We make motors and drives for machine builders, and need a 750 W AC servo motor with holding brake and absolute encoder for our 220 V drive.
It will move level and upright axes on packing and handling machines.

1. 100,000 a year at a factory cost of 90 euros or less. Tooling must be written off within three years.
2. 2.39 N m continuous at 3000 rpm, 8.36 N m peak, 6000 rpm top speed. The drive gives 4.8 A continuous and 16.9 A peak.
3. It bolts to existing machines: flange 80 mm square, pilot 70 h7 by 3 mm, four 7 mm holes on a 90 mm circle. M6 cap screws go in from the motor's side.
4. Shaft end 19 h6, standing 40 mm out from the flange face, with a 6 x 6 x 25 key and an M6 thread 20 mm deep.
5. Shaft load 392 N radial at the tip, with 147 N axial either way. Bearing life 20,000 h at 3000 rpm.
6. At most 150 mm behind the flange face, 62 mm from shaft axis to the top of the capped connectors, and 3.5 kg.
7. The brake holds 3.2 N m without power, with under 1 degree of play. It releases on 24 V, 10% low, with the motor hot.
8. The encoder knows its angle at switch-on and counts turns with the drive off, from a 3.6 V cell in our cable.
9. Continuous duty at 40 °C on a 250 x 250 x 6 mm aluminium plate, thermal class F. Storage down to -20 °C. IP67 with plugs mated, the shaft's opening apart.
10. No flying leads: one connector for power and brake, one for the encoder, on the same side. Plugs will be made to suit.
11. We assemble by hand at benches. Every electrical joint must be made where the operator can see it.

## Design

**What the shaft load asks of the bearings**

The worst load is 392 N at the tip, 40 mm before the flange. With bearing centres 10 mm and 115 mm behind the face, the front bearing carries 392 x 155/105 = 579 N and the rear one 187 N. The front bearing also takes the axial load: 147 N plus 70 N of preload.

A 6204 in front then sees an equivalent load of about 0.56 x 579 + 1.9 x 217 = 740 N. Against a rating of 12.8 kN that gives about 29,000 h at 3000 rpm. A 6004 would stay under 15,000 h. The 6204's outside diameter of 47 mm also passes through the 49 mm stator bore, so it can be fitted after the stator.

The shaft is toughened C45. Its weakest place is the 19 mm retaining-ring groove ahead of the bearing, where 392 N at 43 mm gives 25 MPa before the notch is counted. Even a notch factor of 4 makes only 100 MPa, against a fatigue strength of about 300 MPa. The 19 mm end runs on to the flange face, under a seal for a 19 mm shaft. A 20 mm journal under the seal would have to begin 5.5 mm before the face and leave a hub only 34.5 mm. The seal is fitted over a thin sleeve, which keeps its lip off the keyway.

**Where the brake goes in 142 mm**

From the flange face backwards come the front bearing (3 to 17 mm), wound stator (17.8 to 74.6), brake (75.6 to 109), rear bearing (109.5 to 120.5) and encoder (to 142).

The alternative is a rear bearing directly behind the stator, with the brake outside it. That shortens the span to about 71 mm and raises the front load to 670 N. It also puts lining dust in the encoder's room. With the brake inside, the bracket and the rear bearing stand between them.

**Torque from an 80 mm frame**

The frame leaves room for a 75 mm stator core. With a 49 mm bore and 35 mm of stack, rated torque needs 18 kPa of shear at the bore. Twenty N48SH surface magnets supply the field across a 0.4 mm running gap. A glass band holds them; at 6000 rpm each 4.4 g magnet pulls outward with only about 38 N.

Ten poles and twelve teeth cog every 6 degrees. Two magnet rows offset by 3 degrees oppose each other's cogging. The rotor sheet's key tab sits 1.5 degrees off a pole, so turning half the stack over gives the offset from one die.

Separate teeth could be wound more tightly, because the needle's 1.6 mm lane costs up to a fifth of the winding space. They also mean twelve pieces and twelve joints in each layer. The cost aim decides for whole stamped rings, 70 of 0.5 mm, wound by needle through 3.2 mm slot mouths.

Each coil has 45 turns of 0.69 mm wire. I estimate 0.54 N m/A hot, so rated torque takes 4.4 A. A phase has 180 turns of about 107 mm, or 0.88 ohm cold and 1.27 ohm at 130 °C. Copper loss is 3 x 4.4² x 1.27 = 74 W. Filled epoxy is cast round the winding to lead this heat to the core.

At 6000 rpm the winding makes 0.54 x 628/1.73 = 196 V of the 220 V available, so top speed is for light torque. Cold magnets are about a tenth stronger and make about 215 V.

**A housing that lets go when hot**

An extruded body with a separate flange needs another joint, and milled bosses and windows. At 100,000 a year a die-cast A380 housing carries flange, pilot, bosses and corner recesses in one piece, and its tool spreads over three years. The recesses run the full length. Their walls stand 5.8 mm from the mounting-hole centres, which clears a 10 mm M6 head if it sits centred.

The core is shrunk in 0.03 mm tight. Aluminium grows more than steel: 80 K of warming opens the seat by 9e-6 x 75 x 80 = 0.054 mm, and the grip is gone. The core is therefore bonded as well, and a 4 mm spring pin backs up the bond. At peak torque the pin sees about 230 N. The front bearing's outer ring is bonded for the same reason.

**Holding without power, releasing when hot**

Six springs press a lined disc between a moving armature and a fixed plate. Each gives 7.8 N/mm x 4.3 mm = 33.5 N, 201 N together. Two faces at a mean radius of 25.2 mm and friction of 0.45 hold 2 x 0.45 x 201 x 0.0252 = 4.6 N m. With 163 N, holding 3.2 N m would need friction of 0.39 new and 0.42 when worn with weak springs. That is too close to 0.45 on an upright axis, where a slipping brake drops the load.

Stronger springs need a stronger coil to open them. A brake body 16.5 mm long has room for 304 ampere-turns at 10 W, whose pull at a gap of 0.35 mm is only about 160 N; this one is 22.5 mm long. The coil has 1320 turns of 0.28 mm wire, 55 ohm cold and 75 ohm at 110 °C, so 21.6 V gives 380 ampere-turns. I estimate a pull of 500 N across the new 0.2 mm gap and 250 N at 0.35 mm, a quarter above the springs' force.

The disc slides on a 28 mm square hub with 0.08 mm of play. Armature notches have 0.1 mm on their spacers. Together this is about 0.65 degrees. The brake body is pressed and sintered steel, which forms the coil groove without turning; armature, plate and disc are stamped steel.

**Reading the angle past run-out**

A 26 mm glass disc is centred optically on the turning shaft and then glued. Two opposite read heads look at it, so run-out cancels in their mean. One head would be cheaper but would show every micrometre of bearing play. A ring magnet and two low-power sensors count turns from the cell. The heads and sensors are not modelled.

**Joints the operator can see**

All 24 coil ends finish on pins that pass through one ring-shaped board, soldered from the rear. Three phase leads rise through a window in the housing. They are fixed in their contacts and laid in an open carrier before the power socket covers them. The brake has a small plug, pushed in from outside under a screwed cover. The encoder's seven leads have a service loop, so their plug goes in before the cover closes.

Flat gaskets are squeezed from 1 mm to 0.8 mm against stops. The power socket is the longest piece held by just two diagonal screws and bends between them, so it gets a narrow band of softer 1.5 mm sheet, squeezed to 1.15 mm.

**Order of assembly and service**

1. Wind, connect and cast the stator; shrink the hot housing on; drive the pin.
2. Fit the front bearing through the bore, then wire and close the power socket.
3. Build rotor, brake, rear bearing, encoder hub and bracket on the bench.
4. Draw this unit in by the shaft's M6 thread; fit ring and screws.
5. Plug in the brake; fit disc, encoder board, cover, oil seal and key.

Encoder board and sockets can be replaced; a new board must be calibrated against a reference encoder. The 26 mm disc does not pass the bracket's 24 mm hole, so a new brake also means a new disc.

**Check against the brief**

1. Volume and cost: not costed; pieces, labour and tools spread over 300,000 motors must be added up against 90 euros before tools are ordered. Die-cast, stamped, sintered and moulded pieces serve the aim.
2. Torque: to be tested; the estimate is 4.4 A at rated load and about 8.4 N m at 16.9 A. Top speed: to be tested, with little voltage left; if a cold motor falls short, the drive must weaken the field.
3. Mounting: flange, pilot and holes are met; the seats of the M6 heads stay open. A centred head has under 0.1 mm beside the blend at the recess's foot, so no washer fits, and it bears on a face with 1.5° of draft. The 7 mm hole lets it sit 0.5 mm off, on the blend. Each seat must be spot-faced square to its hole.
4. Shaft end: met in diameter, reach, key and thread. Pilot and seal stand 3 mm out from the face, so a hub has 37 mm.
5. Loads and life: fatigue life met at 29,000 h. Grease life in a hot case is to be tested.
6. Size and mass: met, with 142 mm, 55.5 mm over the cap, and 3.1 kg.
7. Brake: play met at 0.65 degrees. Holding is to be tested on every brake, since 3.2 N m needs friction of 0.32 new and 0.34 when worn with weak springs, and on an upright axis a slipping brake drops the load. Hot release is to be tested; wear may use only 0.15 mm, and less if the new gap comes out wide.
8. Encoder: to be tested. Sensor pad layouts must be checked against their data sheets before boards are ordered.
9. Heat: to be tested; I expect 130 °C in the winding and 100 °C at the case, close to the encoder connector's 105 °C; unless the test shows more room, a type rated higher must replace it. Class F isn't shown: the PA6 end insulators and the FR4 board need grades proven for 155 °C. Such a case burns a hand, so the warning label shows the hot-surface sign, and the manual asks for a guard wherever people can reach the motor. Storage: to be tested; the thinnest housing wall may reach 125 MPa of its 160 MPa yield at -20 °C. IP67: to be tested, above all at the corners of both sockets and the lead cover, which each have two diagonal screws.
10. Connectors: met, with six pins for power and brake and seven for the encoder, in two sockets on one side.
11. Visible joints: met; each is made before its cover goes on.

design.py (build123d, millimetres) builds the pieces and their assembly, and ends with product, the parts list, where each made piece names the folder of its shop programs. Part 1 of 3:

FILE: design.py
"""750 W AC servo motor, 80 mm flange, with holding brake and absolute encoder.

Pieces on the axis are built in the motor's frame: z runs from the flange face to the rear, +y is the
socket face. Pieces on the socket face are built with x along the motor, y across it and z outward.
"""
from math import cos, radians, sin, sqrt, tan

from build123d import *


# Frame
FRAME = 80
HALF = FRAME / 2
FLANGE_T, FLANGE_R, FLANGE_EDGE = 10, 7.7, 0.6
RECESS, RECESS_R, LOBE_R, FLANGE_BLEND, SLIDE_DRAFT = 25.3, 7.5, 1.2, 0.8, 1.5
HOUSING_END, BRACKET_END, LENGTH = 111, 116.5, 142
BRACKET_HALF, COVER_HALF, DRAFT, CORE_DRAFT = 39.8, 39.7, 1, 2
GASKET_T, GASKET_GAP = 1, 0.8  # calendered sheet, within 0.05
LEAD_IN, TAP_LEAD = 0.5, 2  # chamfer; drilled hole under a thread
EDGE_BREAK = 0.3  # on the holes and pockets of the flange, which the fitter handles
WINDOW, WINDOW_DEPTH = (5.6, 8, 2.6), 8.5  # for the brake's leads
WINDOW_BUSH = (0.6, 3, 0.5)  # wall, length and collar

# Mounting face of the 80 mm servo frame: pilot 70 h7, 4 x 7 on PCD 90; shaft end IEC 60072 19 x 40, key DIN 6885 6 x 6
PILOT_D, PILOT_H, MOUNT_PCD, MOUNT_D = 70, 3, 90, 7
SHAFT_D, SHAFT_OUT, SHAFT_TAP, SHAFT_TAP_DEPTH = 19, 40, 6, 20
KEY_W, KEY_L, KEY_Z, KEY_FLOOR = 6, 25, -24.5, 6  # 15.5 of shaft is left
PILOT_POCKET_R, PILOT_POCKET_W, PILOT_POCKET_ARC, POCKET_DRAFT = 29.5, 5, 27, 5
FLANGE_CORE = (21.7, 34.8, 4.8, 7)  # place, diameter and depth of the pockets under the lobes

# Inside of the housing
FLOOR_Z, CAST_BORE_R, BORE_DRAFT = 4, 35.6, 0.9
BOSS_R, BOSS_END, BOSS_CHAMFER, RIBS, RIB_W, RIB_END = 27.4, 20.2, 1, 8, 3, 16
SEAL_D, SEAL_W, SEAL_STOP_D, SHOULDER_D, SHOULDER_Z = 30, 4, 28.4, 41, 2.2
SEAL_END = SEAL_W - PILOT_H
FRONT_BEARING, FRONT_BEARING_Z = (20, 47, 14, 28.6), 3  # bore, outside, width, inner ring
BORE_RING = (49.5, 1.75, 1.85)  # DIN 472 47: groove, thickness, groove width
SHAFT_RING = (19, 1.2, 1.3)  # DIN 471 20
BEARING_FIT, SHRINK_FIT = 0.02, 0.03  # both seats are bonded as well, since the hot housing eases its grip
SPIGOT_D, SPIGOT_BORE_Z, RELIEF_R, RELIEF_Z = 75.4, 63.5, 36.3, 21

# Screws of bracket and cover, M4, in two opposite pinwheels
TIE, TIE_D, TIE_CLEAR = (22, 35.3), 4, 4.3
TIE_TAP_DEPTH, TIE_RELIEF_DEPTH = 10, 4
BRACKET_SCREWS = [Vector(TIE[0], TIE[1]).rotate(Axis.Z, 90 * k) for k in range(4)]
COVER_SCREWS = [Vector(-TIE[0], TIE[1]).rotate(Axis.Z, 90 * k) for k in range(4)]
DOWEL, DOWEL_D, DOWEL_L = (-15.5, -37.2), 2, 6
CORE_PRESS, HUB_PRESS, PLAY, SPIGOT_PLAY, NEST_PLAY = 0.04, 0.048, 0.04, 0.08, 0.2  # the brake hub is shrunk on, H7/s6

# Stator, 12 teeth
TEETH, SHEET, SHEETS, CORE_Z = 12, 0.5, 70, 27.5
STACK = SHEET * SHEETS
CORE_MID, CORE_END = CORE_Z + STACK / 2, CORE_Z + STACK
STATOR_D, STATOR_BORE, TOOTH_W, TIP_Y, YOKE_Y, SLOT_GAP, SLOT_R = 75, 49, 5.8, 25.5, 33.6, 3.2, 0.5
PITCH = 360 / TEETH
LEADS_A = 95.5  # the phase leads leave over this slot, the brake's leads pass over the tooth before it
STATOR_TURN = LEADS_A - PITCH / 2 - 90
STATOR_PIN_AT, STATOR_PIN, NOTCH_Y, NOTCH_FIT = (42, 6.1), (4, 5, 0.8), 35.8, 0.05  # the pin backs up the bond, and bears the peak torque by itself
PEG_R, PEG_ANGLES, PEG_D, PEG_L = 34.6, (0, 180, 270), 1.8, 2
PEG_HOLE, PEG_FLATS = 1.9, 1  # across the flats, along the radius
FILM, CUFF, FLAP = 0.25, 2.25, 3  # the liner's cuff and flap keep 2.5 of creepage between winding and core
END_PLATE, WINDING_R, PLATE_CORE = 3, 0.7, (5, 3, 1.5)
INSULATOR_R, INSULATOR_WALL, WALL_W, WALL_H, FLANGE_W, FLANGE_H = 35.9, 1, 12.6, 9.2, 9.6, 6.3
TERMINAL_AT, TERMINAL_D, TERMINAL_L, TERMINAL_Z = (2.4, 34.6), 0.8, 9, 2.4
TERMINAL_POST, WRAP = (2.6, 2, 5.6), (2.2, 2.1, 5.9)  # width, depth, height; diameter, length and level of the wire's end on its pin
BOARD_KEY = (5.4, 1.8, 1.5)  # place across the tooth on -y, width, height
COIL_Y, COIL_EDGE, WIRE_D = (25.8, 33.3), 0.2, 0.77  # 45 turns fill 70% of a coil's side
LANE = 1.6  # left between two coils for the winding needle
SEPARATOR_R, SEPARATOR_T, SEPARATOR_L = (26.4, 34.2), 0.5, 45
PCB_T, RING_ID, RING_OD = 1.6, 51, 74.2
RING_Z = CORE_END + WALL_H
PHASE_PAD_R, PHASE_PAD_STEP, PHASE_HOLE, PAD_HOLE = 35.7, 6.8, 1.2, 1.1
PHASE_LEAD_D, BRAKE_LEAD_D, LEAD_BEND_R, LEAD_BEND_Z = 1.4, 0.9, 4.2, 68.2  # 0.5 and 0.14 mm2, both ETFE for 600 V
RESIN_BORE_R, RESIN_R, RESIN_RIM_R = 24.9, 35.4, 37.4
RESIN_NOSE, RESIN_FRONT, RESIN_RIM_Z, RESIN_END = (26, 20.7), (31.5, 17.8), 67.3, 74.6
FEED_GROOVE = (2.4, 36.3)  # width and floor of the way for the brake's leads

# Rotor, 10 poles in two rows
POLES, ROTOR_CORE_D, CORE_SEAT_D, ROW_OFFSET = 10, 40.7, 23, 3
MAGNET_W, MAGNET_T, MAGNET_EDGE, ROTOR_D, BAND_ID = 11.8, 3.5, 1.4, 48.2, 44
POLE_RIB, TAB_W, TAB_DEPTH = (0.7, 0.6), 3, 1.4
BALANCE_D, BALANCE_T, COLLAR_D = 46, 2, 26
JOURNAL_Z, JOURNAL_LEAD, SEAT_LEAD = 0, 0.2, 0.3  # the shaft's end keeps its diameter up to the flange face, and the seal's lip runs on it

# Brake
BRAKE_D, BRAKE_BORE, BRAKE_Z, BRAKE_END = 68, 22, 86.5, 109
COIL_GROOVE, COIL_GROOVE_DEPTH, COIL_WRAP = (38, 57), 18.2, 0.4  # tape and resin between the winding and the steel
AIR_GAP, ARMATURE_T, DISC_T, LINING_T, PLATE_T = 0.2, 3.8, 2.5, 0.8, 2.8
DISC_D, LINING_BORE, PLATE_D, PLATE_BORE, PLATE_FLAT = 54.6, 46, 70.4, 38, 32.5
ARMATURE_Z = BRAKE_Z - AIR_GAP - ARMATURE_T
DISC_Z = ARMATURE_Z - LINING_T - DISC_T
SPACER_Z = DISC_Z - LINING_T
PLATE_Z = SPACER_Z - PLATE_T
BRAKE_SCREWS, BRAKE_SCREW_R, SPACER_A, MOUNT_A, BRAKE_TAP_DEPTH = 3, 31.2, 30, 60, 7.5
SPACER_D, SPACER_BORE, NOTCH_PLAY, NOTCH_R = 6.2, 3.2, 0.1, 30.8
SPRINGS, SPRING_R, SPRING_D, SPRING_WIRE, SPRING_COILS, SPRING_POCKET = 6, 15, 4, 0.75, 12, (4.4, 12.5)
SPRING_L = SPRING_POCKET[1] + AIR_GAP
SPRING_FREE = SPRING_L + 4.3  # the springs are matched in sets, within 5%, for a holding torque of 3.2 N m at the least
HUB_AF, HUB_R, HUB_Z, HUB_L, HUB_SEAT_D, HUB_PLAY = 28, 4, 74, 8.1, 20, 0.08
HUB_LEAD = (0.4, 0.15)  # chamfer and its land
DISC_HOLE = (HUB_AF + HUB_PLAY, HUB_AF + HUB_PLAY, HUB_R - 0.5)
RECEPTACLE_A, RECEPTACLE_R, RECEPTACLE_SLOT = 84, 30.6, 5
RECEPTACLE, BRAKE_PLUG, PLUG_DEPTH, PLUG_RIB = (5.4, 4.2, 6), (3.8, 2.4, 8), 3.5, (1, 0.4)  # along the motor, across it, outward

# Inside of the rear bracket
SPIGOT_Z, WEB_END, RIM_R, LIP_R, LIP_END = 105, 113.5, 34.6, 35.6, 118.5
O_RING, O_GROOVE_Z, O_GROOVE_W = (73, 1.5), 107.1, 2
REAR_BEARING, REAR_BEARING_Z = (15, 35, 11, 21.4), 109.5
WAVE = (28, 34.5, 0.4, 1.5)  # bore, outside, strip, fitted height
WAVE_Z = REAR_BEARING_Z + REAR_BEARING[2]
REAR_BOSS_D, REAR_BOSS_END, REAR_HOLE_D = 41, 124, 24
CREEP_RING, CREEP_GROOVE_D, CREEP_GROOVE_Z = (35, 1.5), 37.5, 114  # an O-ring centres the floating bearing and keeps it from creeping

# Encoder
STUB_D, STUB_Z, SHAFT_END, STUB_TAP_DEPTH = 8, 121, 125, 8
CODE_HUB = (12, 20, 126.2, 127.3, 129.6)  # neck, flange; z of screw seat, disc seat and end
CODE_DISC_D, CODE_DISC_T, TRACK_R, CENTRING_ROOM, STUB_PRESS = 26, 1, 10.7, 0.1, 0.01
TURN_MAGNET = (15, 1)  # outside, height
SEAT_END, SEAT_WALL, SEAT_FOOT, SEAT_SCREW_R, SEAT_SCREW_A = 130.9, 2.4, 2.5, 27, 120
BOARD_D, BOARD_SCREW_R, BOARD_HOLE, POST_D, POST_HOLE = 53, 23.5, 2.4, 5.4, (1.9, 6.5)
POST_CORE, SEAT_PLAY, ENCODER_SCREWS, BOARD_SCREW_A = (2.8, 9.5), 0.2, 3, -90
SEAT_RIB, BOARD_PIN, BOARD_PIN_R, BOARD_PIN_PLAY = (1.2, 3), (1.5, 2.2), 21.8, 0.05  # diameter and height of each
HEADER_A, HEADER_Y = 240, 19.4
HEADER, HARNESS_PLUG, HEADER_PITCH = (12, 4.1, 4.25), (10, 5.7, 2.8), 1.25  # JST GH, 7 poles

# Encoder cover
COVER_Z = BRACKET_END + GASKET_GAP
COVER_EDGE, COVER_WALL, COVER_ROOM_R = 1.2, 2.5, 35.6
COVER_BORE_R, COVER_PAD_R, COVER_PAD_ARC = 35.7, 34.5, 30  # four pads land on the bracket's lip and limit the gasket's squeeze
HEAD_POCKET, HEAD_POCKET_END = (17.8, 31.3, 4), 123.3  # corner and radius
SHUT_OFF = 3  # draft of these pockets, along whose walls the die's halves shut on each other
SCREW_POCKET, SCREW_SEAT = (16, 30.9, 5), 136.6
WASHER, LOCK_WASHER = (4.3, 8, 0.5), (4.1, 7.6, 0.9)

# Power socket and its cap; places on the socket face are (along the motor, across it)
POWER_AT, POWER_BASE, POWER_TABS, POWER_H = (52.5, -2.7), (23, 40.6, 3), (31.6, 26, 2.5), 6.3
WALL, ROOF, COLLAR_DEPTH = 1.8, 2.2, 1.4
POWER_SHROUD, POWER_TOP, SHROUD_WALL, PARTITION_Y = (13, 26.6, 1.5), 54, 1.3, 6.7
PIN_PITCH = 4.6
POWER_PINS = [(0, PIN_PITCH * k - 9.9) for k in range(4)] + [(2.7, 9.6), (-2.7, 9.6)]  # PE, U, V, W, brake
POWER_PIN, PIN_FOOT, PIN_EYE = (1.6, 11.7), (2.8, 3), (1.1, 1.7)  # diameter and height of the pin, its foot, and the eye that its lead is crimped in
PIN_SEAT, EARTH_AHEAD, PIN_TURNS, PIN_BOSS_D = 0.8, 1.1, (180, 0, 0, 0, 0, 40), 3.3  # the earth pin stands higher, and mates first
POWER_SCREWS, POWER_SCREW_SEAT, POWER_INSERTS = [(6.2, 16.4), (-6.2, -16.4)], 4, [(0, 17.2), (0, -17.2)]
POWER_DIMPLES, POWER_DIMPLE = [(side * 8.4, PIN_PITCH * k - 9.2) for side, first in ((1, 0), (-1, 2)) for k in range(first, 5)], (2.8, 1)
FLUTES, FLUTE_PITCH, FLUTE = 4, 2.4, (1.4, 0.3, 1.5)  # diameter, depth, level of the lower end
POWER_WINDOW_AT, POWER_WINDOW = (10.7, 1.75), (6.6, 18.5, 2.6)  # over the rear end turns
POWER_CORES = [((-side * 6.5, side * 16.4), (5.6, 3.8, 1.2)) for side in (1, -1)]
POWER_ROOMS = [((0, 0), (POWER_TABS[0] - 2 * WALL, POWER_TABS[1] - 2 * WALL, 0.7)), ((0, 0), (POWER_BASE[0] - 2 * WALL, 25.2, 1.2))]
POWER_GASKET_T, POWER_GAP = 1.5, 1.15  # soft sheet of 50 Shore A, within 0.05, which follows the socket as it bends between its two screws
GASKET_EYE_D, GASKET_BULGE = 7.8, 0.25  # round each boss; room left beside the pin carrier
POWER_FOOT = POWER_GAP - GASKET_GAP  # level of the socket's sealing face
EARTH_AT, EARTH_A, EARTH_BOSS, EARTH_WASHER = (43.5, -10.9), 105, (6, 0.6), (3.2, 6, 0.4)
EARTH_LUG = (5.5, 0.75, 9.8, 3.2, 4.8)  # ring, sheet, reach; barrel and its length
POWER_CAP, CAP_WALL, CAP_GRIP = (22.2, 38.4, 3), 1.4, 0.15

# Pin carrier under the power socket; a field is (from, to) along the motor, then (from, to) across it
CARRIER_FLOOR, CARRIER_H, CARRIER_WALL, CARRIER_COLLAR, CARRIER_PLAY = 1.6, 4.8, 1, (0.8, 2.2), 0.1
PHASE_FIELD, BRAKE_FIELD = ((-3.3, 13.9), (-8.1, 11.1)), ((-5, 9.4), (5.7, 12.4))
GRIP_AT, GRIP_H = 5, 3.6
BARRIER, BARRIER_FOOT, BRAKE_PAD = ((-5, 6), (6.9, 7.9)), 1, ((-4.4, 4.4), (7.2, 11.2))  # on the socket; with the carrier's wall, over 5.5 from mains to 24 V

# Lead cover
LID_AT, LID, LID_H, LID_EAR_H, LID_NOTCH = (88.9, 7), (27.4, 20.6, 2.5), 8.5, 6.2, (6.9, 6.8, 3)
LID_SCREWS, LID_SCREW_SEAT = [(10.1, 6.7), (-10.1, -6.7)], 4.6
LID_WINDOWS = [(81.3, 9.9), (96, 4.2)]

# Encoder socket and its cap
SIGNAL_AT, SIGNAL_PAD_Y, SIGNAL_BASE, SIGNAL_H = (134.2, 13.9), 39, (15, 30.2, 3.5), 4.2
SIGNAL_SHROUD, SIGNAL_SHROUD_H, SIGNAL_WINDOW = (9, 12.4, 1.2), 7.5, (6, 11)
SIGNAL_PINS = [(-1.2, 2.4 * k - 3.6) for k in range(4)] + [(1.2, 2.4 * k - 2.4) for k in range(3)]
SIGNAL_PIN, SIGNAL_COLLAR, SIGNAL_CUP = (0.9, 6), (1.6, 0.6), (1.2, 3.2, 0.7, 1.8)  # the cup: outside, length, bore, depth
SIGNAL_KEY = ((1, 2.2), (3.6, 5.3))  # rib in the shroud
SIGNAL_SCREWS, SIGNAL_SCREW_SEAT, SIGNAL_INSERTS = [(-3.6, 8.8), (3.6, -10.4)], 2.4, [(2.6, 11.4), (-2.6, -11.4)]
SIGNAL_PAD, SIGNAL_PAD_SHIFT, SIGNAL_WINDOW_DEPTH, SIGNAL_TAP_DEPTH, SIGNAL_STOP_D = (21.4, 30.6, 3.5), 3, 11.8, 3.5, 3.8
SIGNAL_CAP = (15.4, 30.6, 3.7)

# Labels
LABEL_AT, LABEL, LABEL_T = (17.5, 0), (18, 34.5, 1.5), 0.1
RATING_Z, RATING = 60, (50, 24, 2)

# Holes for screws
M2_CLEAR, M2_HEAD_ROOM, M25_CLEAR, M25_HEAD_ROOM, M3_CLEAR, M3_SINK = 2.3, 4.4, 2.9, 5.4, 3.4, 6.72

# Bosses on the socket face: they limit the gaskets' squeeze and keep the screws' holes blind
FACE_BOSS_D, FACE_TAP_DEPTH, POWER_BOSS_H, LID_BOSS_H = 5, 4.2, 3, 4

# Screws: head diameter, head height, socket across flats
CAP_HEADS = {3: (5.5, 3, 2.5), 4: (7, 4, 3)}
PAN_HEADS = {2: (4, 1.6), 2.2: (4.2, 1.8), 2.5: (5, 2.1), 3: (5.6, 2.4)}
BASE = (Align.CENTER, Align.CENTER, Align.MIN)
TOP = (Align.CENTER, Align.CENTER, Align.MAX)


def polar(r, angle):
    return r * cos(radians(angle)), r * sin(radians(angle))


def socket_face(y=HALF):
    """The socket face at height y: x along the motor, y across it."""
    return Plane((0, y, 0), x_dir=(0, 0, 1), z_dir=(0, 1, 0))


def on_face(at, spots):
    return [(at[0] + u, at[1] + v) for u, v in spots]


WINDOWS = [(*on_face(POWER_AT, [POWER_WINDOW_AT]), POWER_WINDOW), *[(at, WINDOW) for at in LID_WINDOWS]]
FACE_BOSSES = [(on_face(POWER_AT, POWER_SCREWS), POWER_BOSS_H), (on_face(LID_AT, LID_SCREWS), LID_BOSS_H)]
PHASE_PADS = [polar(PHASE_PAD_R, 90 + k * PHASE_PAD_STEP) for k in (1, 0, -1)]  # U, V, W


def level(z):
    return Plane.XY.offset(z)


def half_section(points):
    """A closed outline of (radius, z) corners, to be revolved about z."""
    with BuildSketch(Plane.XZ) as sketch:
        Polygon(*points, align=None)
    return sketch.sketch


def rounded(size, z=0, less=0):
    with BuildSketch(level(z)) as sketch:
        RectangleRounded(size[0] - 2 * less, size[1] - 2 * less, max(size[2] - less, 0.4))
    return sketch.sketch


def field(spans, z=0, r=0):
    """A rectangle between two values of x and two of y."""
    (x0, x1), (y0, y1) = spans
    with BuildSketch(level(z)) as sketch:
        with Locations(((x0 + x1) / 2, (y0 + y1) / 2)):
            Rectangle(x1 - x0, y1 - y0)
        if r:
            fillet(sketch.vertices(), r)
    return sketch.sketch


def annulus(inner, outer, z=0):
    with BuildSketch(level(z)) as sketch:
        Circle(outer / 2)
        Circle(inner / 2, mode=Mode.SUBTRACT)
    return sketch.sketch


def frame_section(half, z):
    """The square with four recessed corners that housing, bracket and cover share."""
    less, lean = HALF - half, tan(radians(SLIDE_DRAFT))
    root = (RECESS + HALF * lean) / (1 + lean) - less
    quarter = [Vector(half, RECESS - less), Vector(root, root), Vector(RECESS - less, half)]
    with BuildSketch(level(z)) as sketch:
        Polygon(*[p.rotate(Axis.Z, 90 * k) for k in range(4) for p in quarter], align=None)
        fillet(sketch.vertices().sort_by_distance((0, 0, 0))[4:], LOBE_R)
        fillet(sketch.vertices().sort_by_distance((0, 0, 0))[:4], RECESS_R + less)
    return sketch.sketch


def pinwheel(pocket, hand, z):
    """Four pockets that open the lobes of one hand for the screw heads."""
    x, y, r = pocket
    with BuildSketch(level(z)) as sketch:
        with PolarLocations(0, 4):
            with Locations((hand * (x + 7.5), y + 7.5)):
                RectangleRounded(15, 15, r)
    return sketch.sketch


# ---------------------------------------------------------------- castings

def housing_skin(end=HOUSING_END, front=0):
    """Flange and body as the four slides form them."""
    drop = tan(radians(SLIDE_DRAFT))
    with BuildPart() as skin:
        extrude(rounded((FRAME + 5 * FLANGE_BLEND, FRAME + 5 * FLANGE_BLEND, FLANGE_R), front), FLANGE_T + 1 - front)
        revolve(half_section([(0, front), (60, front), (60, FLANGE_T - 15 * drop), (30, FLANGE_T + 15 * drop), (0, FLANGE_T + 15 * drop)]), Axis.Z, mode=Mode.INTERSECT)
        extrude(frame_section(HALF, FLOOR_Z), end - FLOOR_Z)
        back = skin.faces().filter_by(GeomType.CONE).edges()
        fillet(back.filter_by(lambda edge: max(abs(edge.center().X), abs(edge.center().Y)) < HALF + 0.1), FLANGE_BLEND)  # where the body meets the flange
        extrude(rounded((FRAME, FRAME, FLANGE_R), front), end - front, mode=Mode.INTERSECT)
        chamfer(skin.edges().group_by(Axis.Z)[0], FLANGE_EDGE - front)
        for spots, diameter, height in [*[(spots, FACE_BOSS_D, height) for spots, height in FACE_BOSSES], ([EARTH_AT], *EARTH_BOSS)]:
            with BuildSketch(socket_face()):
                with Locations(*spots):
                    Circle(diameter / 2)
            extrude(amount=height, taper=CORE_DRAFT)
    return skin.part


def housing_room(end=HOUSING_END):
    """What the long core forms: the bore, round the bearing boss and its ribs."""
    mouth = CAST_BORE_R + (end - FLOOR_Z) * tan(radians(BORE_DRAFT))
    boss_top = BOSS_R - (BOSS_END - FLOOR_Z) * tan(radians(CORE_DRAFT))
    with BuildPart() as room:
        revolve(half_section([(0, BOSS_END), (boss_top - BOSS_CHAMFER, BOSS_END), (boss_top, BOSS_END - BOSS_CHAMFER), (BOSS_R, FLOOR_Z),
                              (CAST_BORE_R, FLOOR_Z), (mouth, end), (0, end)]), Axis.Z)
        fillet(room.edges().group_by(Axis.Z)[0], 1.5)
        with BuildSketch(level(FLOOR_Z - 1)):
            with PolarLocations((BOSS_R + CAST_BORE_R) / 2, RIBS):
                Rectangle(14, RIB_W + 0.8)
        extrude(amount=RIB_END - FLOOR_Z + 1, taper=CORE_DRAFT, mode=Mode.SUBTRACT)
    return room.part


def pilot_pockets(z=-PILOT_H):
    """Pockets that thin the pilot under the ribs, cast with a chamfered mouth."""
    throat = EDGE_BREAK - PILOT_H
    with BuildPart() as pockets:
        for start, end, lean in ((z, throat, 45), (throat, 0, POCKET_DRAFT)):
            with BuildSketch(level(start)):
                with BuildLine(mode=Mode.PRIVATE) as path:
                    CenterArc((0, 0), PILOT_POCKET_R, -PILOT_POCKET_ARC / 2, PILOT_POCKET_ARC)
                with PolarLocations(0, RIBS):
                    SlotArc(path.edge(), PILOT_POCKET_W + 2 * (throat - start))
            extrude(amount=end - start, taper=lean)
        fillet(pockets.edges().group_by(Axis.Z)[-1], 0.8)
    return pockets.part


def flange_cores(z=0):
    """Pockets in the flange face that thin the foot of each lobe, cast with a chamfered mouth."""
    x, y, d, depth = FLANGE_CORE
    with BuildPart() as cores:
        with BuildSketch(level(z)):
            with PolarLocations(0, 4):
                with Locations((x, y), (y, x)):
                    Circle(d / 2 + EDGE_BREAK - z)
        extrude(amount=EDGE_BREAK - z, taper=45)
        extrude(cores.faces().group_by(Axis.Z)[-1], depth - EDGE_BREAK, taper=CORE_DRAFT)
        fillet(cores.edges().group_by(Axis.Z)[-1], 1)
    return cores.part


def mounting_hole():
    """Chamfered at both ends; the rear chamfer runs out past the flange's drafted back."""
    r = MOUNT_D / 2
    with BuildPart() as hole:
        revolve(half_section([(0, 0), (r + EDGE_BREAK, 0), (r, EDGE_BREAK), (r, FLANGE_T - EDGE_BREAK),
                              (r + 2 * EDGE_BREAK, FLANGE_T + EDGE_BREAK), (0, FLANGE_T + EDGE_BREAK)]), Axis.Z)
    return hole.part


def housing_bores():
    """The turned inside of the housing as (radius, z) corners, from the front: seal, bearing and stator."""
    seal, stop, seat = SEAL_D / 2, SEAL_STOP_D / 2, (FRONT_BEARING[1] - BEARING_FIT) / 2
    core, spigot, ring_z = (STATOR_D - SHRINK_FIT) / 2, SPIGOT_D / 2, FRONT_BEARING_Z + FRONT_BEARING[2]
    nose = [(seal + LEAD_IN, -PILOT_H), (seal, LEAD_IN - PILOT_H), (seal, SEAL_END), (stop, SEAL_END), (stop, SHOULDER_Z)]
    front = [(SHOULDER_D / 2, SHOULDER_Z), (SHOULDER_D / 2, FRONT_BEARING_Z), (seat, FRONT_BEARING_Z),
             (seat, ring_z), (BORE_RING[0] / 2, ring_z), (BORE_RING[0] / 2, ring_z + BORE_RING[2]), (seat, ring_z + BORE_RING[2]),
             (seat, BOSS_END - LEAD_IN), (seat + LEAD_IN, BOSS_END)]
    rear = [(RELIEF_R, RELIEF_Z), (RELIEF_R, CORE_Z), (core, CORE_Z), (core, SPIGOT_BORE_Z),
            (spigot, SPIGOT_BORE_Z + 1), (spigot, HOUSING_END - 1), (spigot + 0.4, HOUSING_END)]
    return nose, front, rear


def make_housing():
    nose, front, rear = housing_bores()
    with BuildPart() as housing:
        add(housing_skin())
        with Locations((0, 0, -PILOT_H)):
            Cylinder(PILOT_D / 2, PILOT_H, align=BASE)
        chamfer(housing.edges().group_by(Axis.Z)[0], LEAD_IN)
        add(pilot_pockets(), mode=Mode.SUBTRACT)
        add(flange_cores(), mode=Mode.SUBTRACT)
        add(housing_room(), mode=Mode.SUBTRACT)
        revolve(half_section([(0, -PILOT_H), *nose, *front, (0, BOSS_END)]), Axis.Z, mode=Mode.SUBTRACT)
        revolve(half_section([(CAST_BORE_R, RELIEF_Z), *rear, (CAST_BORE_R, HOUSING_END)]), Axis.Z, mode=Mode.SUBTRACT)
        with PolarLocations(MOUNT_PCD / 2, 4, 45):
            add(mounting_hole(), mode=Mode.SUBTRACT)
        with Locations(level(HOUSING_END)):
            with Locations(*BRACKET_SCREWS):
                Hole(TIE_D / 2, TIE_TAP_DEPTH)
            with Locations(*COVER_SCREWS):
                Hole(TIE_CLEAR / 2, TIE_RELIEF_DEPTH)
            with Locations(DOWEL):
                Hole(DOWEL_D / 2, DOWEL_L / 2 + 1)
        with BuildSketch(socket_face()):  # lead windows
            for at, size in WINDOWS:
                with Locations(at):
                    RectangleRounded(*size)
        extrude(amount=-WINDOW_DEPTH, mode=Mode.SUBTRACT)
        for spots, height in FACE_BOSSES:  # tapped blind
            with Locations(socket_face(HALF + height)):
                with Locations(*spots):
                    Hole(2.5 / 2, FACE_TAP_DEPTH)
        with Locations(socket_face()):  # through holes, both inside the power socket's gasket
            with Locations(EARTH_AT):
                Hole(3 / 2, WINDOW_DEPTH)
            with Locations(STATOR_PIN_AT):
                Hole(STATOR_PIN[0] / 2, WINDOW_DEPTH)
    return housing.part


def bracket_rear(stock=0):
    """The rear side of the bracket: the gasket's face, the lip that centres the cover, and the recess inside it."""
    lean, end = tan(radians(CORE_DRAFT)), LIP_END + stock
    with BuildPart() as part:
        extrude(frame_section(BRACKET_HALF, HOUSING_END), BRACKET_END + stock - HOUSING_END, taper=DRAFT)
        revolve(half_section([(0, BRACKET_END), (LIP_R + stock, BRACKET_END), (LIP_R + stock / 2, end), (0, end)]), Axis.Z)
        revolve(half_section([(0, WEB_END), (RIM_R - (LIP_END - WEB_END) * lean, WEB_END), (RIM_R + stock * lean, end), (0, end)]), Axis.Z, mode=Mode.SUBTRACT)
        fillet(part.edges().filter_by_position(Axis.Z, WEB_END, WEB_END), 0.5)
    return part.part


def bracket_front():
    """The turned front of the bracket as (radius, z) corners: spigot, and bores from the mouth inward."""
    spigot, root, nest, seat = (SPIGOT_D - SPIGOT_PLAY) / 2, O_RING[0] / 2 + 0.05, (BRAKE_D + NEST_PLAY) / 2, (REAR_BEARING[1] + 0.02) / 2
    outside = [(spigot - 0.4, SPIGOT_Z), (spigot, SPIGOT_Z + 0.8), (spigot, O_GROOVE_Z), (root, O_GROOVE_Z), (root, O_GROOVE_Z + O_GROOVE_W),
               (spigot, O_GROOVE_Z + O_GROOVE_W), (spigot, HOUSING_END)]
    inside = [(nest + LEAD_IN, SPIGOT_Z), (nest, SPIGOT_Z + LEAD_IN), (nest, BRAKE_END), (seat + LEAD_IN, BRAKE_END), (seat, BRAKE_END + LEAD_IN),
              (seat, WAVE_Z + WAVE[3]), (REAR_HOLE_D / 2, WAVE_Z + WAVE[3]), (REAR_HOLE_D / 2, REAR_BOSS_END)]
    return outside, inside


def make_rear_bracket():
    outside, inside = bracket_front()
    with BuildPart() as bracket:
        add(bracket_rear())
        revolve(half_section([(0, SPIGOT_Z), *outside, (0, HOUSING_END)]), Axis.Z)
        with Locations((0, 0, WEB_END)):  # bearing boss, which centres the encoder seat
            Cylinder(REAR_BOSS_D / 2, REAR_BOSS_END - WEB_END, align=BASE)
        chamfer(bracket.edges().group_by(Axis.Z)[-1], LEAD_IN)
        revolve(half_section([(0, SPIGOT_Z), *inside, (0, REAR_BOSS_END)]), Axis.Z, mode=Mode.SUBTRACT)
        extrude(annulus(REAR_HOLE_D, CREEP_GROOVE_D, CREEP_GROOVE_Z), O_GROOVE_W, mode=Mode.SUBTRACT)
        with Locations(*BRACKET_SCREWS):
            Hole(TIE_CLEAR / 2, LENGTH)
        with Locations(*COVER_SCREWS):
            Hole(TIE_D / 2, LENGTH)
        with PolarLocations(BRAKE_SCREW_R, BRAKE_SCREWS, MOUNT_A):
            Hole(M3_CLEAR / 2, LENGTH)
        with PolarLocations(SEAT_SCREW_R, ENCODER_SCREWS, SEAT_SCREW_A):
            Hole(3 / 2, LENGTH)
        with Locations((*DOWEL, HOUSING_END)):
            Cylinder(DOWEL_D / 2 + 0.05, DOWEL_L / 2 + 0.5, align=BASE, mode=Mode.SUBTRACT)
    return bracket.part


def cover_skin(stock=0):
    with BuildPart() as skin:
        extrude(frame_section(COVER_HALF, COVER_Z - stock), LENGTH - COVER_Z + stock, taper=DRAFT)
        chamfer(skin.edges().group_by(Axis.Z)[-1], COVER_EDGE / 2)
        extrude(pinwheel(SCREW_POCKET, -1, SCREW_SEAT), LENGTH - SCREW_SEAT, taper=-CORE_DRAFT, mode=Mode.SUBTRACT)
    return skin.part


def head_pockets(z):
    """The room over the heads of the bracket screws."""
    with BuildPart() as pockets:
        extrude(pinwheel(HEAD_POCKET, 1, z), HEAD_POCKET_END - z, taper=SHUT_OFF)
    return pockets.part


def cover_casting(stock=0):
    floor, joint, pads = LENGTH - COVER_WALL, COVER_Z - stock, LIP_END - stock
    with BuildPart() as room:
        with BuildSketch(level(joint)):
            Circle(COVER_ROOM_R)
        extrude(amount=floor - joint, taper=CORE_DRAFT)
        fillet(room.edges().group_by(Axis.Z)[-1], 1.5)
        with BuildSketch(level(pads)):
            with BuildLine(mode=Mode.PRIVATE) as path:
                CenterArc((0, 0), COVER_PAD_R + 2, -COVER_PAD_ARC / 2, COVER_PAD_ARC)
            with PolarLocations(0, 4):
                SlotArc(path.edge(), 4)
        extrude(amount=floor - pads + 1, taper=-CORE_DRAFT, mode=Mode.SUBTRACT)
    with BuildPart() as casting:
        add(cover_skin(stock))
        add(room.part, mode=Mode.SUBTRACT)
        add(head_pockets(joint), mode=Mode.SUBTRACT)
    return casting.part


def make_encoder_cover():
    with BuildPart() as cover:
        add(cover_casting())
        with Locations((0, 0, COVER_Z)):  # register for the bracket's lip
            Cylinder(COVER_BORE_R, LIP_END - COVER_Z, align=BASE, mode=Mode.SUBTRACT)
        with Locations(*COVER_SCREWS):
            Hole(TIE_CLEAR / 2, LENGTH)
        with BuildSketch(socket_face(SIGNAL_PAD_Y)):  # flat seat for the socket
            with Locations((SIGNAL_AT[0] + SIGNAL_PAD_SHIFT, SIGNAL_AT[1])):
                RectangleRounded(*SIGNAL_PAD)
        extrude(amount=1, mode=Mode.SUBTRACT)
        with BuildSketch(socket_face(SIGNAL_PAD_Y)):  # window for the harness
            with Locations(SIGNAL_AT):
                RectangleRounded(*SIGNAL_WINDOW, WINDOW[2])
        extrude(amount=-SIGNAL_WINDOW_DEPTH, mode=Mode.SUBTRACT)
        with Locations(socket_face(SIGNAL_PAD_Y)):  # tapped blind
            with Locations(*on_face(SIGNAL_AT, SIGNAL_SCREWS)):
                Hole(2 / 2, SIGNAL_TAP_DEPTH)
    return cover.part



def shaft_steps():
    """(diameter, from, to) of each step of the shaft; the seats carry their interference."""
    collar_z = FRONT_BEARING_Z + FRONT_BEARING[2]
    return [(SHAFT_D, -SHAFT_OUT, JOURNAL_Z), (FRONT_BEARING[0] + 0.01, JOURNAL_Z, collar_z), (COLLAR_D, collar_z, CORE_Z - BALANCE_T),
            (CORE_SEAT_D + CORE_PRESS, CORE_Z - BALANCE_T, HUB_Z), (HUB_SEAT_D + HUB_PRESS, HUB_Z, REAR_BEARING_Z),
            (REAR_BEARING[0] + 0.01, REAR_BEARING_Z, STUB_Z), (STUB_D + STUB_PRESS, STUB_Z, SHAFT_END)]


def shaft_outline():
    """(radius, z) corners, with a lead-in on each step but the collar."""
    steps, points = shaft_steps(), []
    for d, start, end in steps[:2]:
        lead = 1 if d == SHAFT_D else JOURNAL_LEAD
        points += [(d / 2 - lead, start), (d / 2, start + 1), (d / 2, end)]
    points += [(COLLAR_D / 2, steps[2][1]), (COLLAR_D / 2, steps[2][2])]
    for d, start, end in steps[3:]:
        points += [(d / 2, start), (d / 2, end - SEAT_LEAD), (d / 2 - SEAT_LEAD, end)]
    return points


def make_shaft():
    under = Plane((0, 0, 0), x_dir=(0, 0, 1), z_dir=(0, -1, 0))
    with BuildPart() as shaft:
        revolve(half_section([(0, -SHAFT_OUT), *shaft_outline(), (0, SHAFT_END)]), Axis.Z)
        extrude(annulus(SHAFT_RING[0], COLLAR_D, FRONT_BEARING_Z - SHAFT_RING[2]), SHAFT_RING[2], mode=Mode.SUBTRACT)
        with BuildSketch(under.offset(KEY_FLOOR)):
            with Locations((KEY_Z, 0)):
                SlotOverall(KEY_L, KEY_W)
        extrude(amount=KEY_W, mode=Mode.SUBTRACT)
        with BuildSketch(under.offset(CORE_SEAT_D / 2 - TAB_DEPTH)):  # for the laminations' tabs, open to the rear
            with Locations(((CORE_Z + HUB_Z) / 2, 0)):
                SlotCenterToCenter(HUB_Z - CORE_Z, TAB_W)
        extrude(amount=TAB_W, mode=Mode.SUBTRACT)
        with Locations(Plane((0, 0, -SHAFT_OUT), z_dir=(0, 0, -1))):
            CounterSinkHole(SHAFT_TAP / 2, SHAFT_TAP / 2 + 0.5, SHAFT_TAP_DEPTH, 60)
        with Locations((0, 0, SHAFT_END)):
            CounterSinkHole(3 / 2, 2, STUB_TAP_DEPTH, 60)
    return shaft.part


def rotor_sheet():
    with BuildSketch() as sheet:
        Circle(ROTOR_CORE_D / 2)
        with PolarLocations(ROTOR_CORE_D / 2, POLES, 90 + (ROW_OFFSET + 360 / POLES) / 2):  # ribs between the magnets
            RectangleRounded(2 * POLE_RIB[1], POLE_RIB[0], 0.3)
        Circle((CORE_SEAT_D + CORE_PRESS + PLAY) / 2, mode=Mode.SUBTRACT)
        with Locations((0, -CORE_SEAT_D / 2)):  # key tab, half the rows' offset beside a pole
            RectangleRounded(TAB_W - 0.06, 2 * TAB_DEPTH - 0.4, 0.3)
    return sheet.sketch


def make_rotor_lamination():
    with BuildPart() as lamination:
        extrude(rotor_sheet(), SHEET)
    return lamination.part


def magnet_section(z=0):
    r, w = ROTOR_CORE_D / 2, MAGNET_W / 2
    foot = sqrt(r * r - w * w)
    with BuildSketch(level(z)) as section:
        with BuildLine():
            ThreePointArc((foot, -w), (r, 0), (foot, w))
            Line((foot, w), (foot + MAGNET_EDGE, w))
            ThreePointArc((foot + MAGNET_EDGE, w), (r + MAGNET_T, 0), (foot + MAGNET_EDGE, -w))
            Line((foot + MAGNET_EDGE, -w), (foot, -w))
        make_face()
    return section.sketch


def make_magnet():
    with BuildPart() as magnet:
        extrude(magnet_section(), STACK / 2)
    return magnet.part


MAGNET_PLACES = [Pos(0, 0, z) * Rot(0, 0, 90 + side * ROW_OFFSET / 2 + k * 360 / POLES) for z, side in ((CORE_Z, 1), (CORE_MID, -1)) for k in range(POLES)]


def make_magnet_band():
    """Tape and the resin that fills the gaps between the magnets, as one piece"""
    magnet = make_magnet()
    with BuildPart() as band:
        extrude(annulus(BAND_ID, ROTOR_D, CORE_Z), STACK)
        with Locations(*MAGNET_PLACES):
            add(magnet, mode=Mode.SUBTRACT)
    return band.part


def make_ring(inner, outer, height):
    with BuildPart() as ring:
        extrude(annulus(inner, outer), height)
    return ring.part


def make_balance_plate():
    return make_ring(CORE_SEAT_D, BALANCE_D, BALANCE_T)


# ---------------------------------------------------------------- stator

def slot_corners():
    """One slot, centred on +y, from the right tooth's tip round to the left one's."""
    right = [Vector(-TOOTH_W / 2, y).rotate(Axis.Z, -PITCH / 2) for y in (TIP_Y, YOKE_Y)]
    return [*right, Vector(0, YOKE_Y / cos(radians(PITCH / 2))), *[Vector(-p.X, p.Y) for p in reversed(right)]]


def beside_lane(y, gap):
    """How far from its tooth's middle a point at height y lies, if it keeps gap / 2 from the middle of the slot."""
    return y * tan(radians(PITCH / 2)) - gap / 2 / cos(radians(PITCH / 2))


def slot_section():
    with BuildSketch() as slot:
        Polygon(Vector(0, TIP_Y / cos(radians(PITCH / 2))), *slot_corners(), align=None)
        fillet(slot.vertices().sort_by_distance((0, TIP_Y, 0))[1:], SLOT_R)
    return slot.sketch


def stator_notch():
    """The way for the housing's pin, square to the socket face."""
    with BuildSketch() as notch:
        with Locations(Rot(0, 0, -STATOR_TURN) * Pos(STATOR_PIN_AT[1], NOTCH_Y)):
            RectangleRounded(STATOR_PIN[0] + NOTCH_FIT, 2.5, 0.1, align=(Align.CENTER, Align.MIN))
    return notch.sketch


def stator_sheet():
    slot, notch = slot_section(), stator_notch()
    with BuildSketch() as sheet:
        Circle(STATOR_D / 2)
        Circle(STATOR_BORE / 2, mode=Mode.SUBTRACT)
        add(notch, mode=Mode.SUBTRACT)
        with PolarLocations(0, TEETH, PITCH / 2):
            add(slot, mode=Mode.SUBTRACT)
            with Locations((0, TIP_Y)):
                Rectangle(SLOT_GAP, 5, mode=Mode.SUBTRACT)
        with Locations(*[polar(PEG_R, a) for a in PEG_ANGLES]):  # pilot holes, which take the insulators' pegs one way only
            Circle(PEG_HOLE / 2, mode=Mode.SUBTRACT)
    return sheet.sketch


def make_stator_lamination():
    with BuildPart() as lamination:
        extrude(stator_sheet(), SHEET)
    return lamination.part


def liner_corners():
    """The liner's outside, from flap to flap; the flaps are tucked up against the coils after winding."""
    fold = Vector(-beside_lane(TIP_Y, LANE - 2 * FILM), TIP_Y).rotate(Axis.Z, -PITCH / 2)
    return [Vector(fold.X, fold.Y + FLAP), fold, *slot_corners(), Vector(-fold.X, fold.Y), Vector(-fold.X, fold.Y + FLAP)]


def make_slot_liner():
    with BuildPart() as liner:
        with BuildSketch():
            with BuildLine():
                FilletPolyline(*liner_corners(), radius=SLOT_R + 0.05)
                offset(amount=FILM, side=Side.LEFT)
            make_face()
        extrude(amount=STACK / 2 + CUFF, both=True)
    return liner.part


def make_phase_separator():
    """A strip of film between two coils. x runs outward, y along the motor."""
    with BuildPart() as separator:
        extrude(field((SEPARATOR_R, (-SEPARATOR_L / 2, SEPARATOR_L / 2)), r=1), SEPARATOR_T)
    return separator.part


def board_key(z=0, play=0, reach=YOKE_Y + INSULATOR_WALL):
    at, width, _ = BOARD_KEY
    return field(((at - width / 2 - play, at + width / 2 + play), (-reach, play - YOKE_Y)), z, 0.5 if play else 0)


def make_end_insulator():
    post_w, post_d, post_h = TERMINAL_POST
    terminals = [(side * TERMINAL_AT[0], TERMINAL_AT[1]) for side in (1, -1)]
    flange = ((-FLANGE_W / 2, FLANGE_W / 2), (TIP_Y - INSULATOR_WALL, TIP_Y))
    with BuildPart() as tooth:
        extrude(field(flange), CUFF)
        extrude(field(((-TOOTH_W / 2, TOOTH_W / 2), (TIP_Y, YOKE_Y))), CUFF)
        with BuildSketch(Plane.XZ.offset(INSULATOR_WALL / 2 - TIP_Y)) as crown:  # covers the liners' cut edges, and is rounded for the wire
            with Locations((0, CUFF)):
                Rectangle(TOOTH_W + 2 * FILM, END_PLATE - CUFF, align=(Align.CENTER, Align.MIN))
            fillet(crown.vertices().group_by(Axis.Y)[-1], WINDING_R)
        extrude(amount=TIP_Y - YOKE_Y - INSULATOR_WALL)
        extrude(field(flange, CUFF), FLANGE_H - CUFF, taper=DRAFT / 2)  # keeps the coil out of the bore
        with BuildSketch(level(CUFF)):  # outer wall, which carries the connection board
            with Locations((0, YOKE_Y)):
                Rectangle(WALL_W, INSULATOR_WALL, align=(Align.CENTER, Align.MIN))
            with Locations(*terminals):
                Rectangle(post_w, 2 * post_d, mode=Mode.SUBTRACT)
        extrude(amount=WALL_H - CUFF, taper=DRAFT / 2)
        with BuildSketch(level(CUFF)):  # post for the terminal pins
            with Locations((0, TERMINAL_AT[1])):
                Rectangle(2 * TERMINAL_AT[0] + post_w + 0.4, post_d)
        extrude(amount=post_h - CUFF, taper=DRAFT / 2)
        with Locations(*[(*at, TERMINAL_Z) for at in terminals]):
            Cylinder(TERMINAL_D / 2, post_h, align=BASE, mode=Mode.SUBTRACT)
        with Locations((0, (TIP_Y + YOKE_Y) / 2)):
            Box(PLATE_CORE[1], PLATE_CORE[0], PLATE_CORE[2], align=BASE, mode=Mode.SUBTRACT)
    with BuildPart() as insulator:
        with BuildSketch():
            Circle(INSULATOR_R)
            RegularPolygon(YOKE_Y, TEETH, major_radius=False, rotation=PITCH / 2, mode=Mode.SUBTRACT)
        extrude(amount=CUFF)
        with PolarLocations(0, TEETH):
            add(tooth.part)
        extrude(board_key(CUFF), WALL_H + BOARD_KEY[2] - CUFF, taper=DRAFT / 2)
        with BuildSketch():  # flattened pegs, which centre the ring however much it shrinks or swells
            with Locations(*[Rot(0, 0, a) * Pos(PEG_R, 0) for a in PEG_ANGLES]):
                SlotOverall(PEG_D, PEG_FLATS, rotation=90)
        extrude(amount=-PEG_L)
        chamfer(insulator.edges().group_by(Axis.Z)[0], 0.3)
    return insulator.part

def make_coil():
    """45 turns round the tooth on +y, with both ends wrapped on their pins; one solid for either hand"""
    inner, (wrap_d, wrap_l, wrap_z) = TOOTH_W / 2 + FILM, WRAP
    with BuildSketch(Plane.XZ) as window:
        RectangleRounded(2 * inner, STACK + 2 * END_PLATE, WINDING_R)
    with BuildPart() as coil:
        with BuildSketch() as side:
            Polygon((inner, COIL_Y[0]), *[(beside_lane(y, LANE), y) for y in COIL_Y], (inner, COIL_Y[1]), align=None)
            chamfer(side.vertices(), COIL_EDGE)
        sweep(path=window.sketch.wire())
        for x in (TERMINAL_AT[0], -TERMINAL_AT[0]):
            with Locations((x, TERMINAL_AT[1], STACK / 2 + wrap_z)):
                Cylinder(wrap_d / 2, wrap_l, align=BASE)
                with Locations((0, 0, WIRE_D)):
                    Box(WIRE_D, wrap_d, WIRE_D, align=(Align.CENTER, Align.MAX, Align.CENTER))
                Cylinder(TERMINAL_D / 2, wrap_l, align=BASE, mode=Mode.SUBTRACT)
    return coil.part


def make_terminal_pin():
    with BuildPart() as pin:
        Cylinder(TERMINAL_D / 2, TERMINAL_L, align=BASE)
        chamfer(pin.edges().group_by(Axis.Z)[-1], 0.3)
    return pin.part


def ring_outline():
    """The connection board, with a notch for the insulator's key and one for the brake's leads; the phase leads leave on +y."""
    key = board_key(play=0.2, reach=HALF)
    groove = field(((-FEED_GROOVE[0] / 2 - 0.3, FEED_GROOVE[0] / 2 + 0.3), (FEED_GROOVE[1] - 0.2, HALF)), r=0.5)
    with BuildSketch() as outline:
        Circle(RING_OD / 2)
        Circle(RING_ID / 2, mode=Mode.SUBTRACT)
        with Locations(Rot(0, 0, -PITCH / 2)):
            add([key, groove], mode=Mode.SUBTRACT)
    return outline.sketch


def make_connection_board():
    with BuildPart() as board:
        extrude(ring_outline(), PCB_T)
        with PolarLocations(0, TEETH, PITCH / 2):
            with Locations(TERMINAL_AT, (-TERMINAL_AT[0], TERMINAL_AT[1])):
                Hole(PAD_HOLE / 2)
        with Locations(*PHASE_PADS):
            Hole(PHASE_HOLE / 2)
    return board.part


INSULATOR_PLACES = [Pos(0, 0, CORE_Z) * Rot(0, 180, 0), Pos(0, 0, CORE_END)]
COIL_PLACES = [Pos(0, 0, CORE_MID) * Rot(0, 0, k * PITCH) for k in range(TEETH)]
LINER_PLACES = [place * Rot(0, 0, PITCH / 2) for place in COIL_PLACES]
SEPARATOR_PLACES = [place * Rot(0, 0, 90) * Rot(90, 0, 0) * Pos(0, 0, -SEPARATOR_T / 2) for place in LINER_PLACES]
TERMINAL_PLACES = [place * Pos(side * TERMINAL_AT[0], TERMINAL_AT[1], STACK / 2 + TERMINAL_Z) for place in COIL_PLACES for side in (1, -1)]
RING_PLACE = Pos(0, 0, RING_Z) * Rot(0, 0, PITCH / 2)


def lead_way():
    """The room that a phase lead takes in the resin, from its pad on the board's underside forward and outward."""
    straight = LEAD_BEND_Z - RING_Z
    with BuildPart() as way:
        with BuildSketch():
            Circle(PHASE_LEAD_D / 2 + 0.05)
        extrude(amount=straight)
        revolve(way.faces().sort_by(Axis.Z)[0], Axis((0, LEAD_BEND_R, straight), (1, 0, 0)), 90)
    return way.part


def make_stator_resin():
    """Epoxy, cast under vacuum round winding, pins and board: it insulates them, holds them and leads their heat to the core."""
    front, rear = CORE_Z - CUFF, CORE_END + CUFF
    inside = [(make_end_insulator(), INSULATOR_PLACES), (make_coil(), COIL_PLACES), (make_phase_separator(), SEPARATOR_PLACES),
              (make_terminal_pin(), TERMINAL_PLACES), (lead_way(), [RING_PLACE * Pos(*pad) for pad in PHASE_PADS])]
    board = ring_outline().moved(RING_PLACE)
    with BuildPart() as resin:
        revolve(half_section([(RESIN_BORE_R, RESIN_NOSE[1]), RESIN_NOSE, RESIN_FRONT, (RESIN_R, RESIN_FRONT[1]), (RESIN_R, front), (RESIN_BORE_R, front)]), Axis.Z)
        revolve(half_section([(RESIN_BORE_R, rear), (RESIN_R, rear), (RESIN_R, RESIN_RIM_Z), (RESIN_RIM_R, RESIN_RIM_Z), (RESIN_RIM_R, RESIN_END - LEAD_IN),
                              (RESIN_RIM_R - LEAD_IN, RESIN_END), (RESIN_BORE_R + LEAD_IN, RESIN_END), (RESIN_BORE_R, RESIN_END - LEAD_IN)]), Axis.Z)
        with BuildSketch(level(front)):  # it runs through each slot's mouth and lane
            with PolarLocations(0, TEETH, PITCH / 2):
                with Locations((0, RESIN_BORE_R + 0.1)):
                    Rectangle(LANE - 2 * FILM, COIL_Y[1] - RESIN_BORE_R, align=(Align.CENTER, Align.MIN))
                    Rectangle(SLOT_GAP, TIP_Y - RESIN_BORE_R + 0.3, align=(Align.CENTER, Align.MIN))
        extrude(amount=rear - front)
        extrude(board, PCB_T, mode=Mode.SUBTRACT)
        for piece, places in inside:
            with Locations(*places):
                add(piece, mode=Mode.SUBTRACT)
        extrude(field(((-FEED_GROOVE[0] / 2, FEED_GROOVE[0] / 2), (FEED_GROOVE[1], HALF)), RESIN_RIM_Z), RESIN_END - RESIN_RIM_Z, mode=Mode.SUBTRACT)
    return resin.part


# ---------------------------------------------------------------- brake

def brake_groove(z=0):
    """The coil's groove, with the slot through the outer pole in which the receptacle stands."""
    with BuildSketch(level(z)) as groove:
        with PolarLocations(BRAKE_SCREW_R, 1, RECEPTACLE_A):
            Rectangle(BRAKE_D - COIL_GROOVE[1], RECEPTACLE_SLOT)
        Circle(BRAKE_D / 2, mode=Mode.INTERSECT)
        Circle(COIL_GROOVE[1] / 2)
        Circle(COIL_GROOVE[0] / 2, mode=Mode.SUBTRACT)
    return groove.sketch


def brake_body_blank(stock=0):
    with BuildPart() as body:
        extrude(annulus(BRAKE_BORE, BRAKE_D, BRAKE_Z - stock), BRAKE_END - BRAKE_Z + 2 * stock)
        extrude(brake_groove(BRAKE_Z - stock), COIL_GROOVE_DEPTH + stock, mode=Mode.SUBTRACT)
    return body.part


def make_brake_body():
    with BuildPart() as body:
        add(brake_body_blank())
        with Locations((0, 0, BRAKE_Z)):
            with PolarLocations(SPRING_R, SPRINGS):
                Cylinder(SPRING_POCKET[0] / 2, SPRING_POCKET[1], align=BASE, mode=Mode.SUBTRACT)
            with PolarLocations(BRAKE_SCREW_R, BRAKE_SCREWS, SPACER_A):
                Cylinder(3 / 2, BRAKE_TAP_DEPTH, align=BASE, mode=Mode.SUBTRACT)
        with Locations((0, 0, BRAKE_END)):
            with PolarLocations(BRAKE_SCREW_R, BRAKE_SCREWS, MOUNT_A):
                Hole(3 / 2, BRAKE_TAP_DEPTH)
    return body.part


BRAKE_COIL_Z = BRAKE_Z + COIL_WRAP + 0.1
RECEPTACLE_PLACE = Plane((*polar(RECEPTACLE_R, RECEPTACLE_A), LID_WINDOWS[1][0]), x_dir=(0, 0, 1), z_dir=(*polar(1, RECEPTACLE_A), 0)).location
PLUG_PLACE = Pos(0, 0, RECEPTACLE[2] - PLUG_DEPTH)


def make_brake_coil():
    """The bare winding, laid in nested layers."""
    return make_ring(COIL_GROOVE[0] + 2 * COIL_WRAP, COIL_GROOVE[1] - 2 * COIL_WRAP, BRAKE_Z + COIL_GROOVE_DEPTH - COIL_WRAP - BRAKE_COIL_Z)


def make_brake_potting():
    """Two laps of tape all round the winding, and the epoxy that fills groove and slot, as one piece"""
    coil = make_brake_coil()
    with BuildPart() as potting:
        extrude(brake_groove(BRAKE_Z + 0.1), COIL_GROOVE_DEPTH - 0.1)
        with Locations((0, 0, BRAKE_COIL_Z)):
            add(coil, mode=Mode.SUBTRACT)
        with Locations(RECEPTACLE_PLACE):
            Box(*RECEPTACLE, align=BASE, mode=Mode.SUBTRACT)
            with GridLocations(HEADER_PITCH, 0, 2, 1):  # the coil's two leads
                Cylinder(BRAKE_LEAD_D / 2 + 0.05, RECEPTACLE_R - COIL_GROOVE[1] / 2 + 1, align=TOP, mode=Mode.SUBTRACT)
    return potting.part


def armature_outline(stock=0):
    with BuildSketch() as outline:
        Circle(BRAKE_D / 2)
        Circle(BRAKE_BORE / 2, mode=Mode.SUBTRACT)
        with PolarLocations(NOTCH_R + 3, BRAKE_SCREWS, SPACER_A):  # notches whose flanks slide on the spacers
            SlotCenterToCenter(6, SPACER_D + NOTCH_PLAY - 2 * stock, mode=Mode.SUBTRACT)
    return outline.sketch


def make_armature():
    with BuildPart() as armature:
        extrude(armature_outline(), ARMATURE_T)
    return armature.part


def make_friction_disc():
    """The steel core; a lining is bonded to each face, and the two are ground to size together."""
    with BuildPart() as disc:
        with BuildSketch():
            Circle(DISC_D / 2)
            RectangleRounded(*DISC_HOLE, mode=Mode.SUBTRACT)
        extrude(amount=DISC_T)
    return disc.part


def plate_outline():
    with BuildSketch() as outline:
        Circle(PLATE_D / 2)
        Circle(PLATE_BORE / 2, mode=Mode.SUBTRACT)
        with PolarLocations(PLATE_FLAT, BRAKE_SCREWS, SPACER_A + 60):  # flats, so that it passes well under the brake's leads
            Rectangle(PLATE_D, PLATE_D, align=(Align.MIN, Align.CENTER), mode=Mode.SUBTRACT)
    return outline.sketch


def make_brake_plate():
    with BuildPart() as plate:
        extrude(plate_outline(), PLATE_T)
        with Locations(Rot(180, 0, 0)):
            with PolarLocations(BRAKE_SCREW_R, BRAKE_SCREWS, -SPACER_A):
                CounterSinkHole(M3_CLEAR / 2, M3_SINK / 2, PLATE_T, 90)
    return plate.part


def make_brake_spacer():
    return make_ring(SPACER_BORE, SPACER_D, BRAKE_Z - SPACER_Z)


def make_brake_spring():
    return make_ring(SPRING_D - 2 * SPRING_WIRE, SPRING_D, SPRING_L)


def hub_nose():
    """The lead-in that finds the disc's hole."""
    chamfer_h, land = HUB_LEAD
    with BuildPart() as nose:
        extrude(rounded((HUB_AF, HUB_AF, HUB_R), HUB_L - chamfer_h, land), chamfer_h, taper=45)
    return nose.part


def make_brake_hub():
    with BuildPart() as hub:
        extrude(rounded((HUB_AF, HUB_AF, HUB_R)), HUB_L - HUB_LEAD[0])
        add(hub_nose())
        Hole(HUB_SEAT_D / 2)
    return hub.part


# ---------------------------------------------------------------- encoder

def code_hub_outline():
    neck, flange, screw_seat, disc_seat, end = CODE_HUB
    outside = [(neck / 2, STUB_Z + 0.5), (neck / 2, screw_seat - 0.5), (flange / 2, screw_seat - 0.5), (flange / 2, disc_seat), (neck / 2, disc_seat), (neck / 2, end - 0.3), (neck / 2 - 0.3, end)]
    inside = [(3.25, end), (3.25, screw_seat), (M3_CLEAR / 2, screw_seat), (M3_CLEAR / 2, SHAFT_END), (STUB_D / 2, SHAFT_END), (STUB_D / 2, STUB_Z + 0.8), (STUB_D / 2 + 0.3, STUB_Z + 0.5)]
    return outside, inside


def make_encoder_hub():
    outside, inside = code_hub_outline()
    with BuildPart() as hub:
        revolve(half_section(outside + inside), Axis.Z)
    return hub.part


def make_encoder_seat():
    height, bore = SEAT_END - WEB_END, REAR_BOSS_D + SEAT_PLAY
    with BuildPart() as seat:
        with BuildSketch():
            Circle(bore / 2 + SEAT_WALL)
            with PolarLocations(BOARD_SCREW_R, ENCODER_SCREWS, MOUNT_A):
                Circle(POST_D / 2)
        extrude(amount=height, taper=0.7)
        with BuildSketch():
            with PolarLocations(SEAT_SCREW_R - 2, ENCODER_SCREWS, SEAT_SCREW_A):
                SlotCenterToCenter(4, 7.5)
        extrude(amount=SEAT_FOOT, taper=DRAFT)
        with BuildSketch():
            Circle(bore / 2)
        extrude(amount=height, taper=-0.7, mode=Mode.SUBTRACT)
        with BuildSketch():  # ribs that centre it on the boss without play
            with PolarLocations((REAR_BOSS_D + SEAT_RIB[0]) / 2, ENCODER_SCREWS, SEAT_SCREW_A):
                Circle(SEAT_RIB[0] / 2 + 0.02)
        extrude(amount=SEAT_RIB[1], taper=DRAFT / 2)
        with Locations((0, 0, height)):  # pins that locate the board
            with PolarLocations(BOARD_PIN_R, 2, HEADER_A - 90):
                Cylinder(BOARD_PIN[0] / 2, BOARD_PIN[1], align=BASE)
        chamfer(seat.edges().group_by(Axis.Z)[-1], 0.3)
        with PolarLocations(SEAT_SCREW_R, ENCODER_SCREWS, SEAT_SCREW_A):
            Hole(M3_CLEAR / 2)
        with Locations((0, 0, height)):
            with PolarLocations(BOARD_SCREW_R, ENCODER_SCREWS, MOUNT_A):
                Hole(POST_HOLE[0] / 2, POST_HOLE[1])
        with BuildSketch():  # the posts are cored from the foot
            with PolarLocations(BOARD_SCREW_R, ENCODER_SCREWS, MOUNT_A):
                Circle(POST_CORE[0] / 2)
        extrude(amount=POST_CORE[1], taper=DRAFT, mode=Mode.SUBTRACT)
    return seat.part


def make_encoder_board():
    """The header stands on +y."""
    with BuildPart() as board:
        Cylinder(BOARD_D / 2, PCB_T, align=BASE)
        with PolarLocations(BOARD_SCREW_R, ENCODER_SCREWS, BOARD_SCREW_A):
            Hole(BOARD_HOLE / 2)
        with PolarLocations(BOARD_PIN_R, 2):
            Hole((BOARD_PIN[0] + BOARD_PIN_PLAY) / 2)
    return board.part
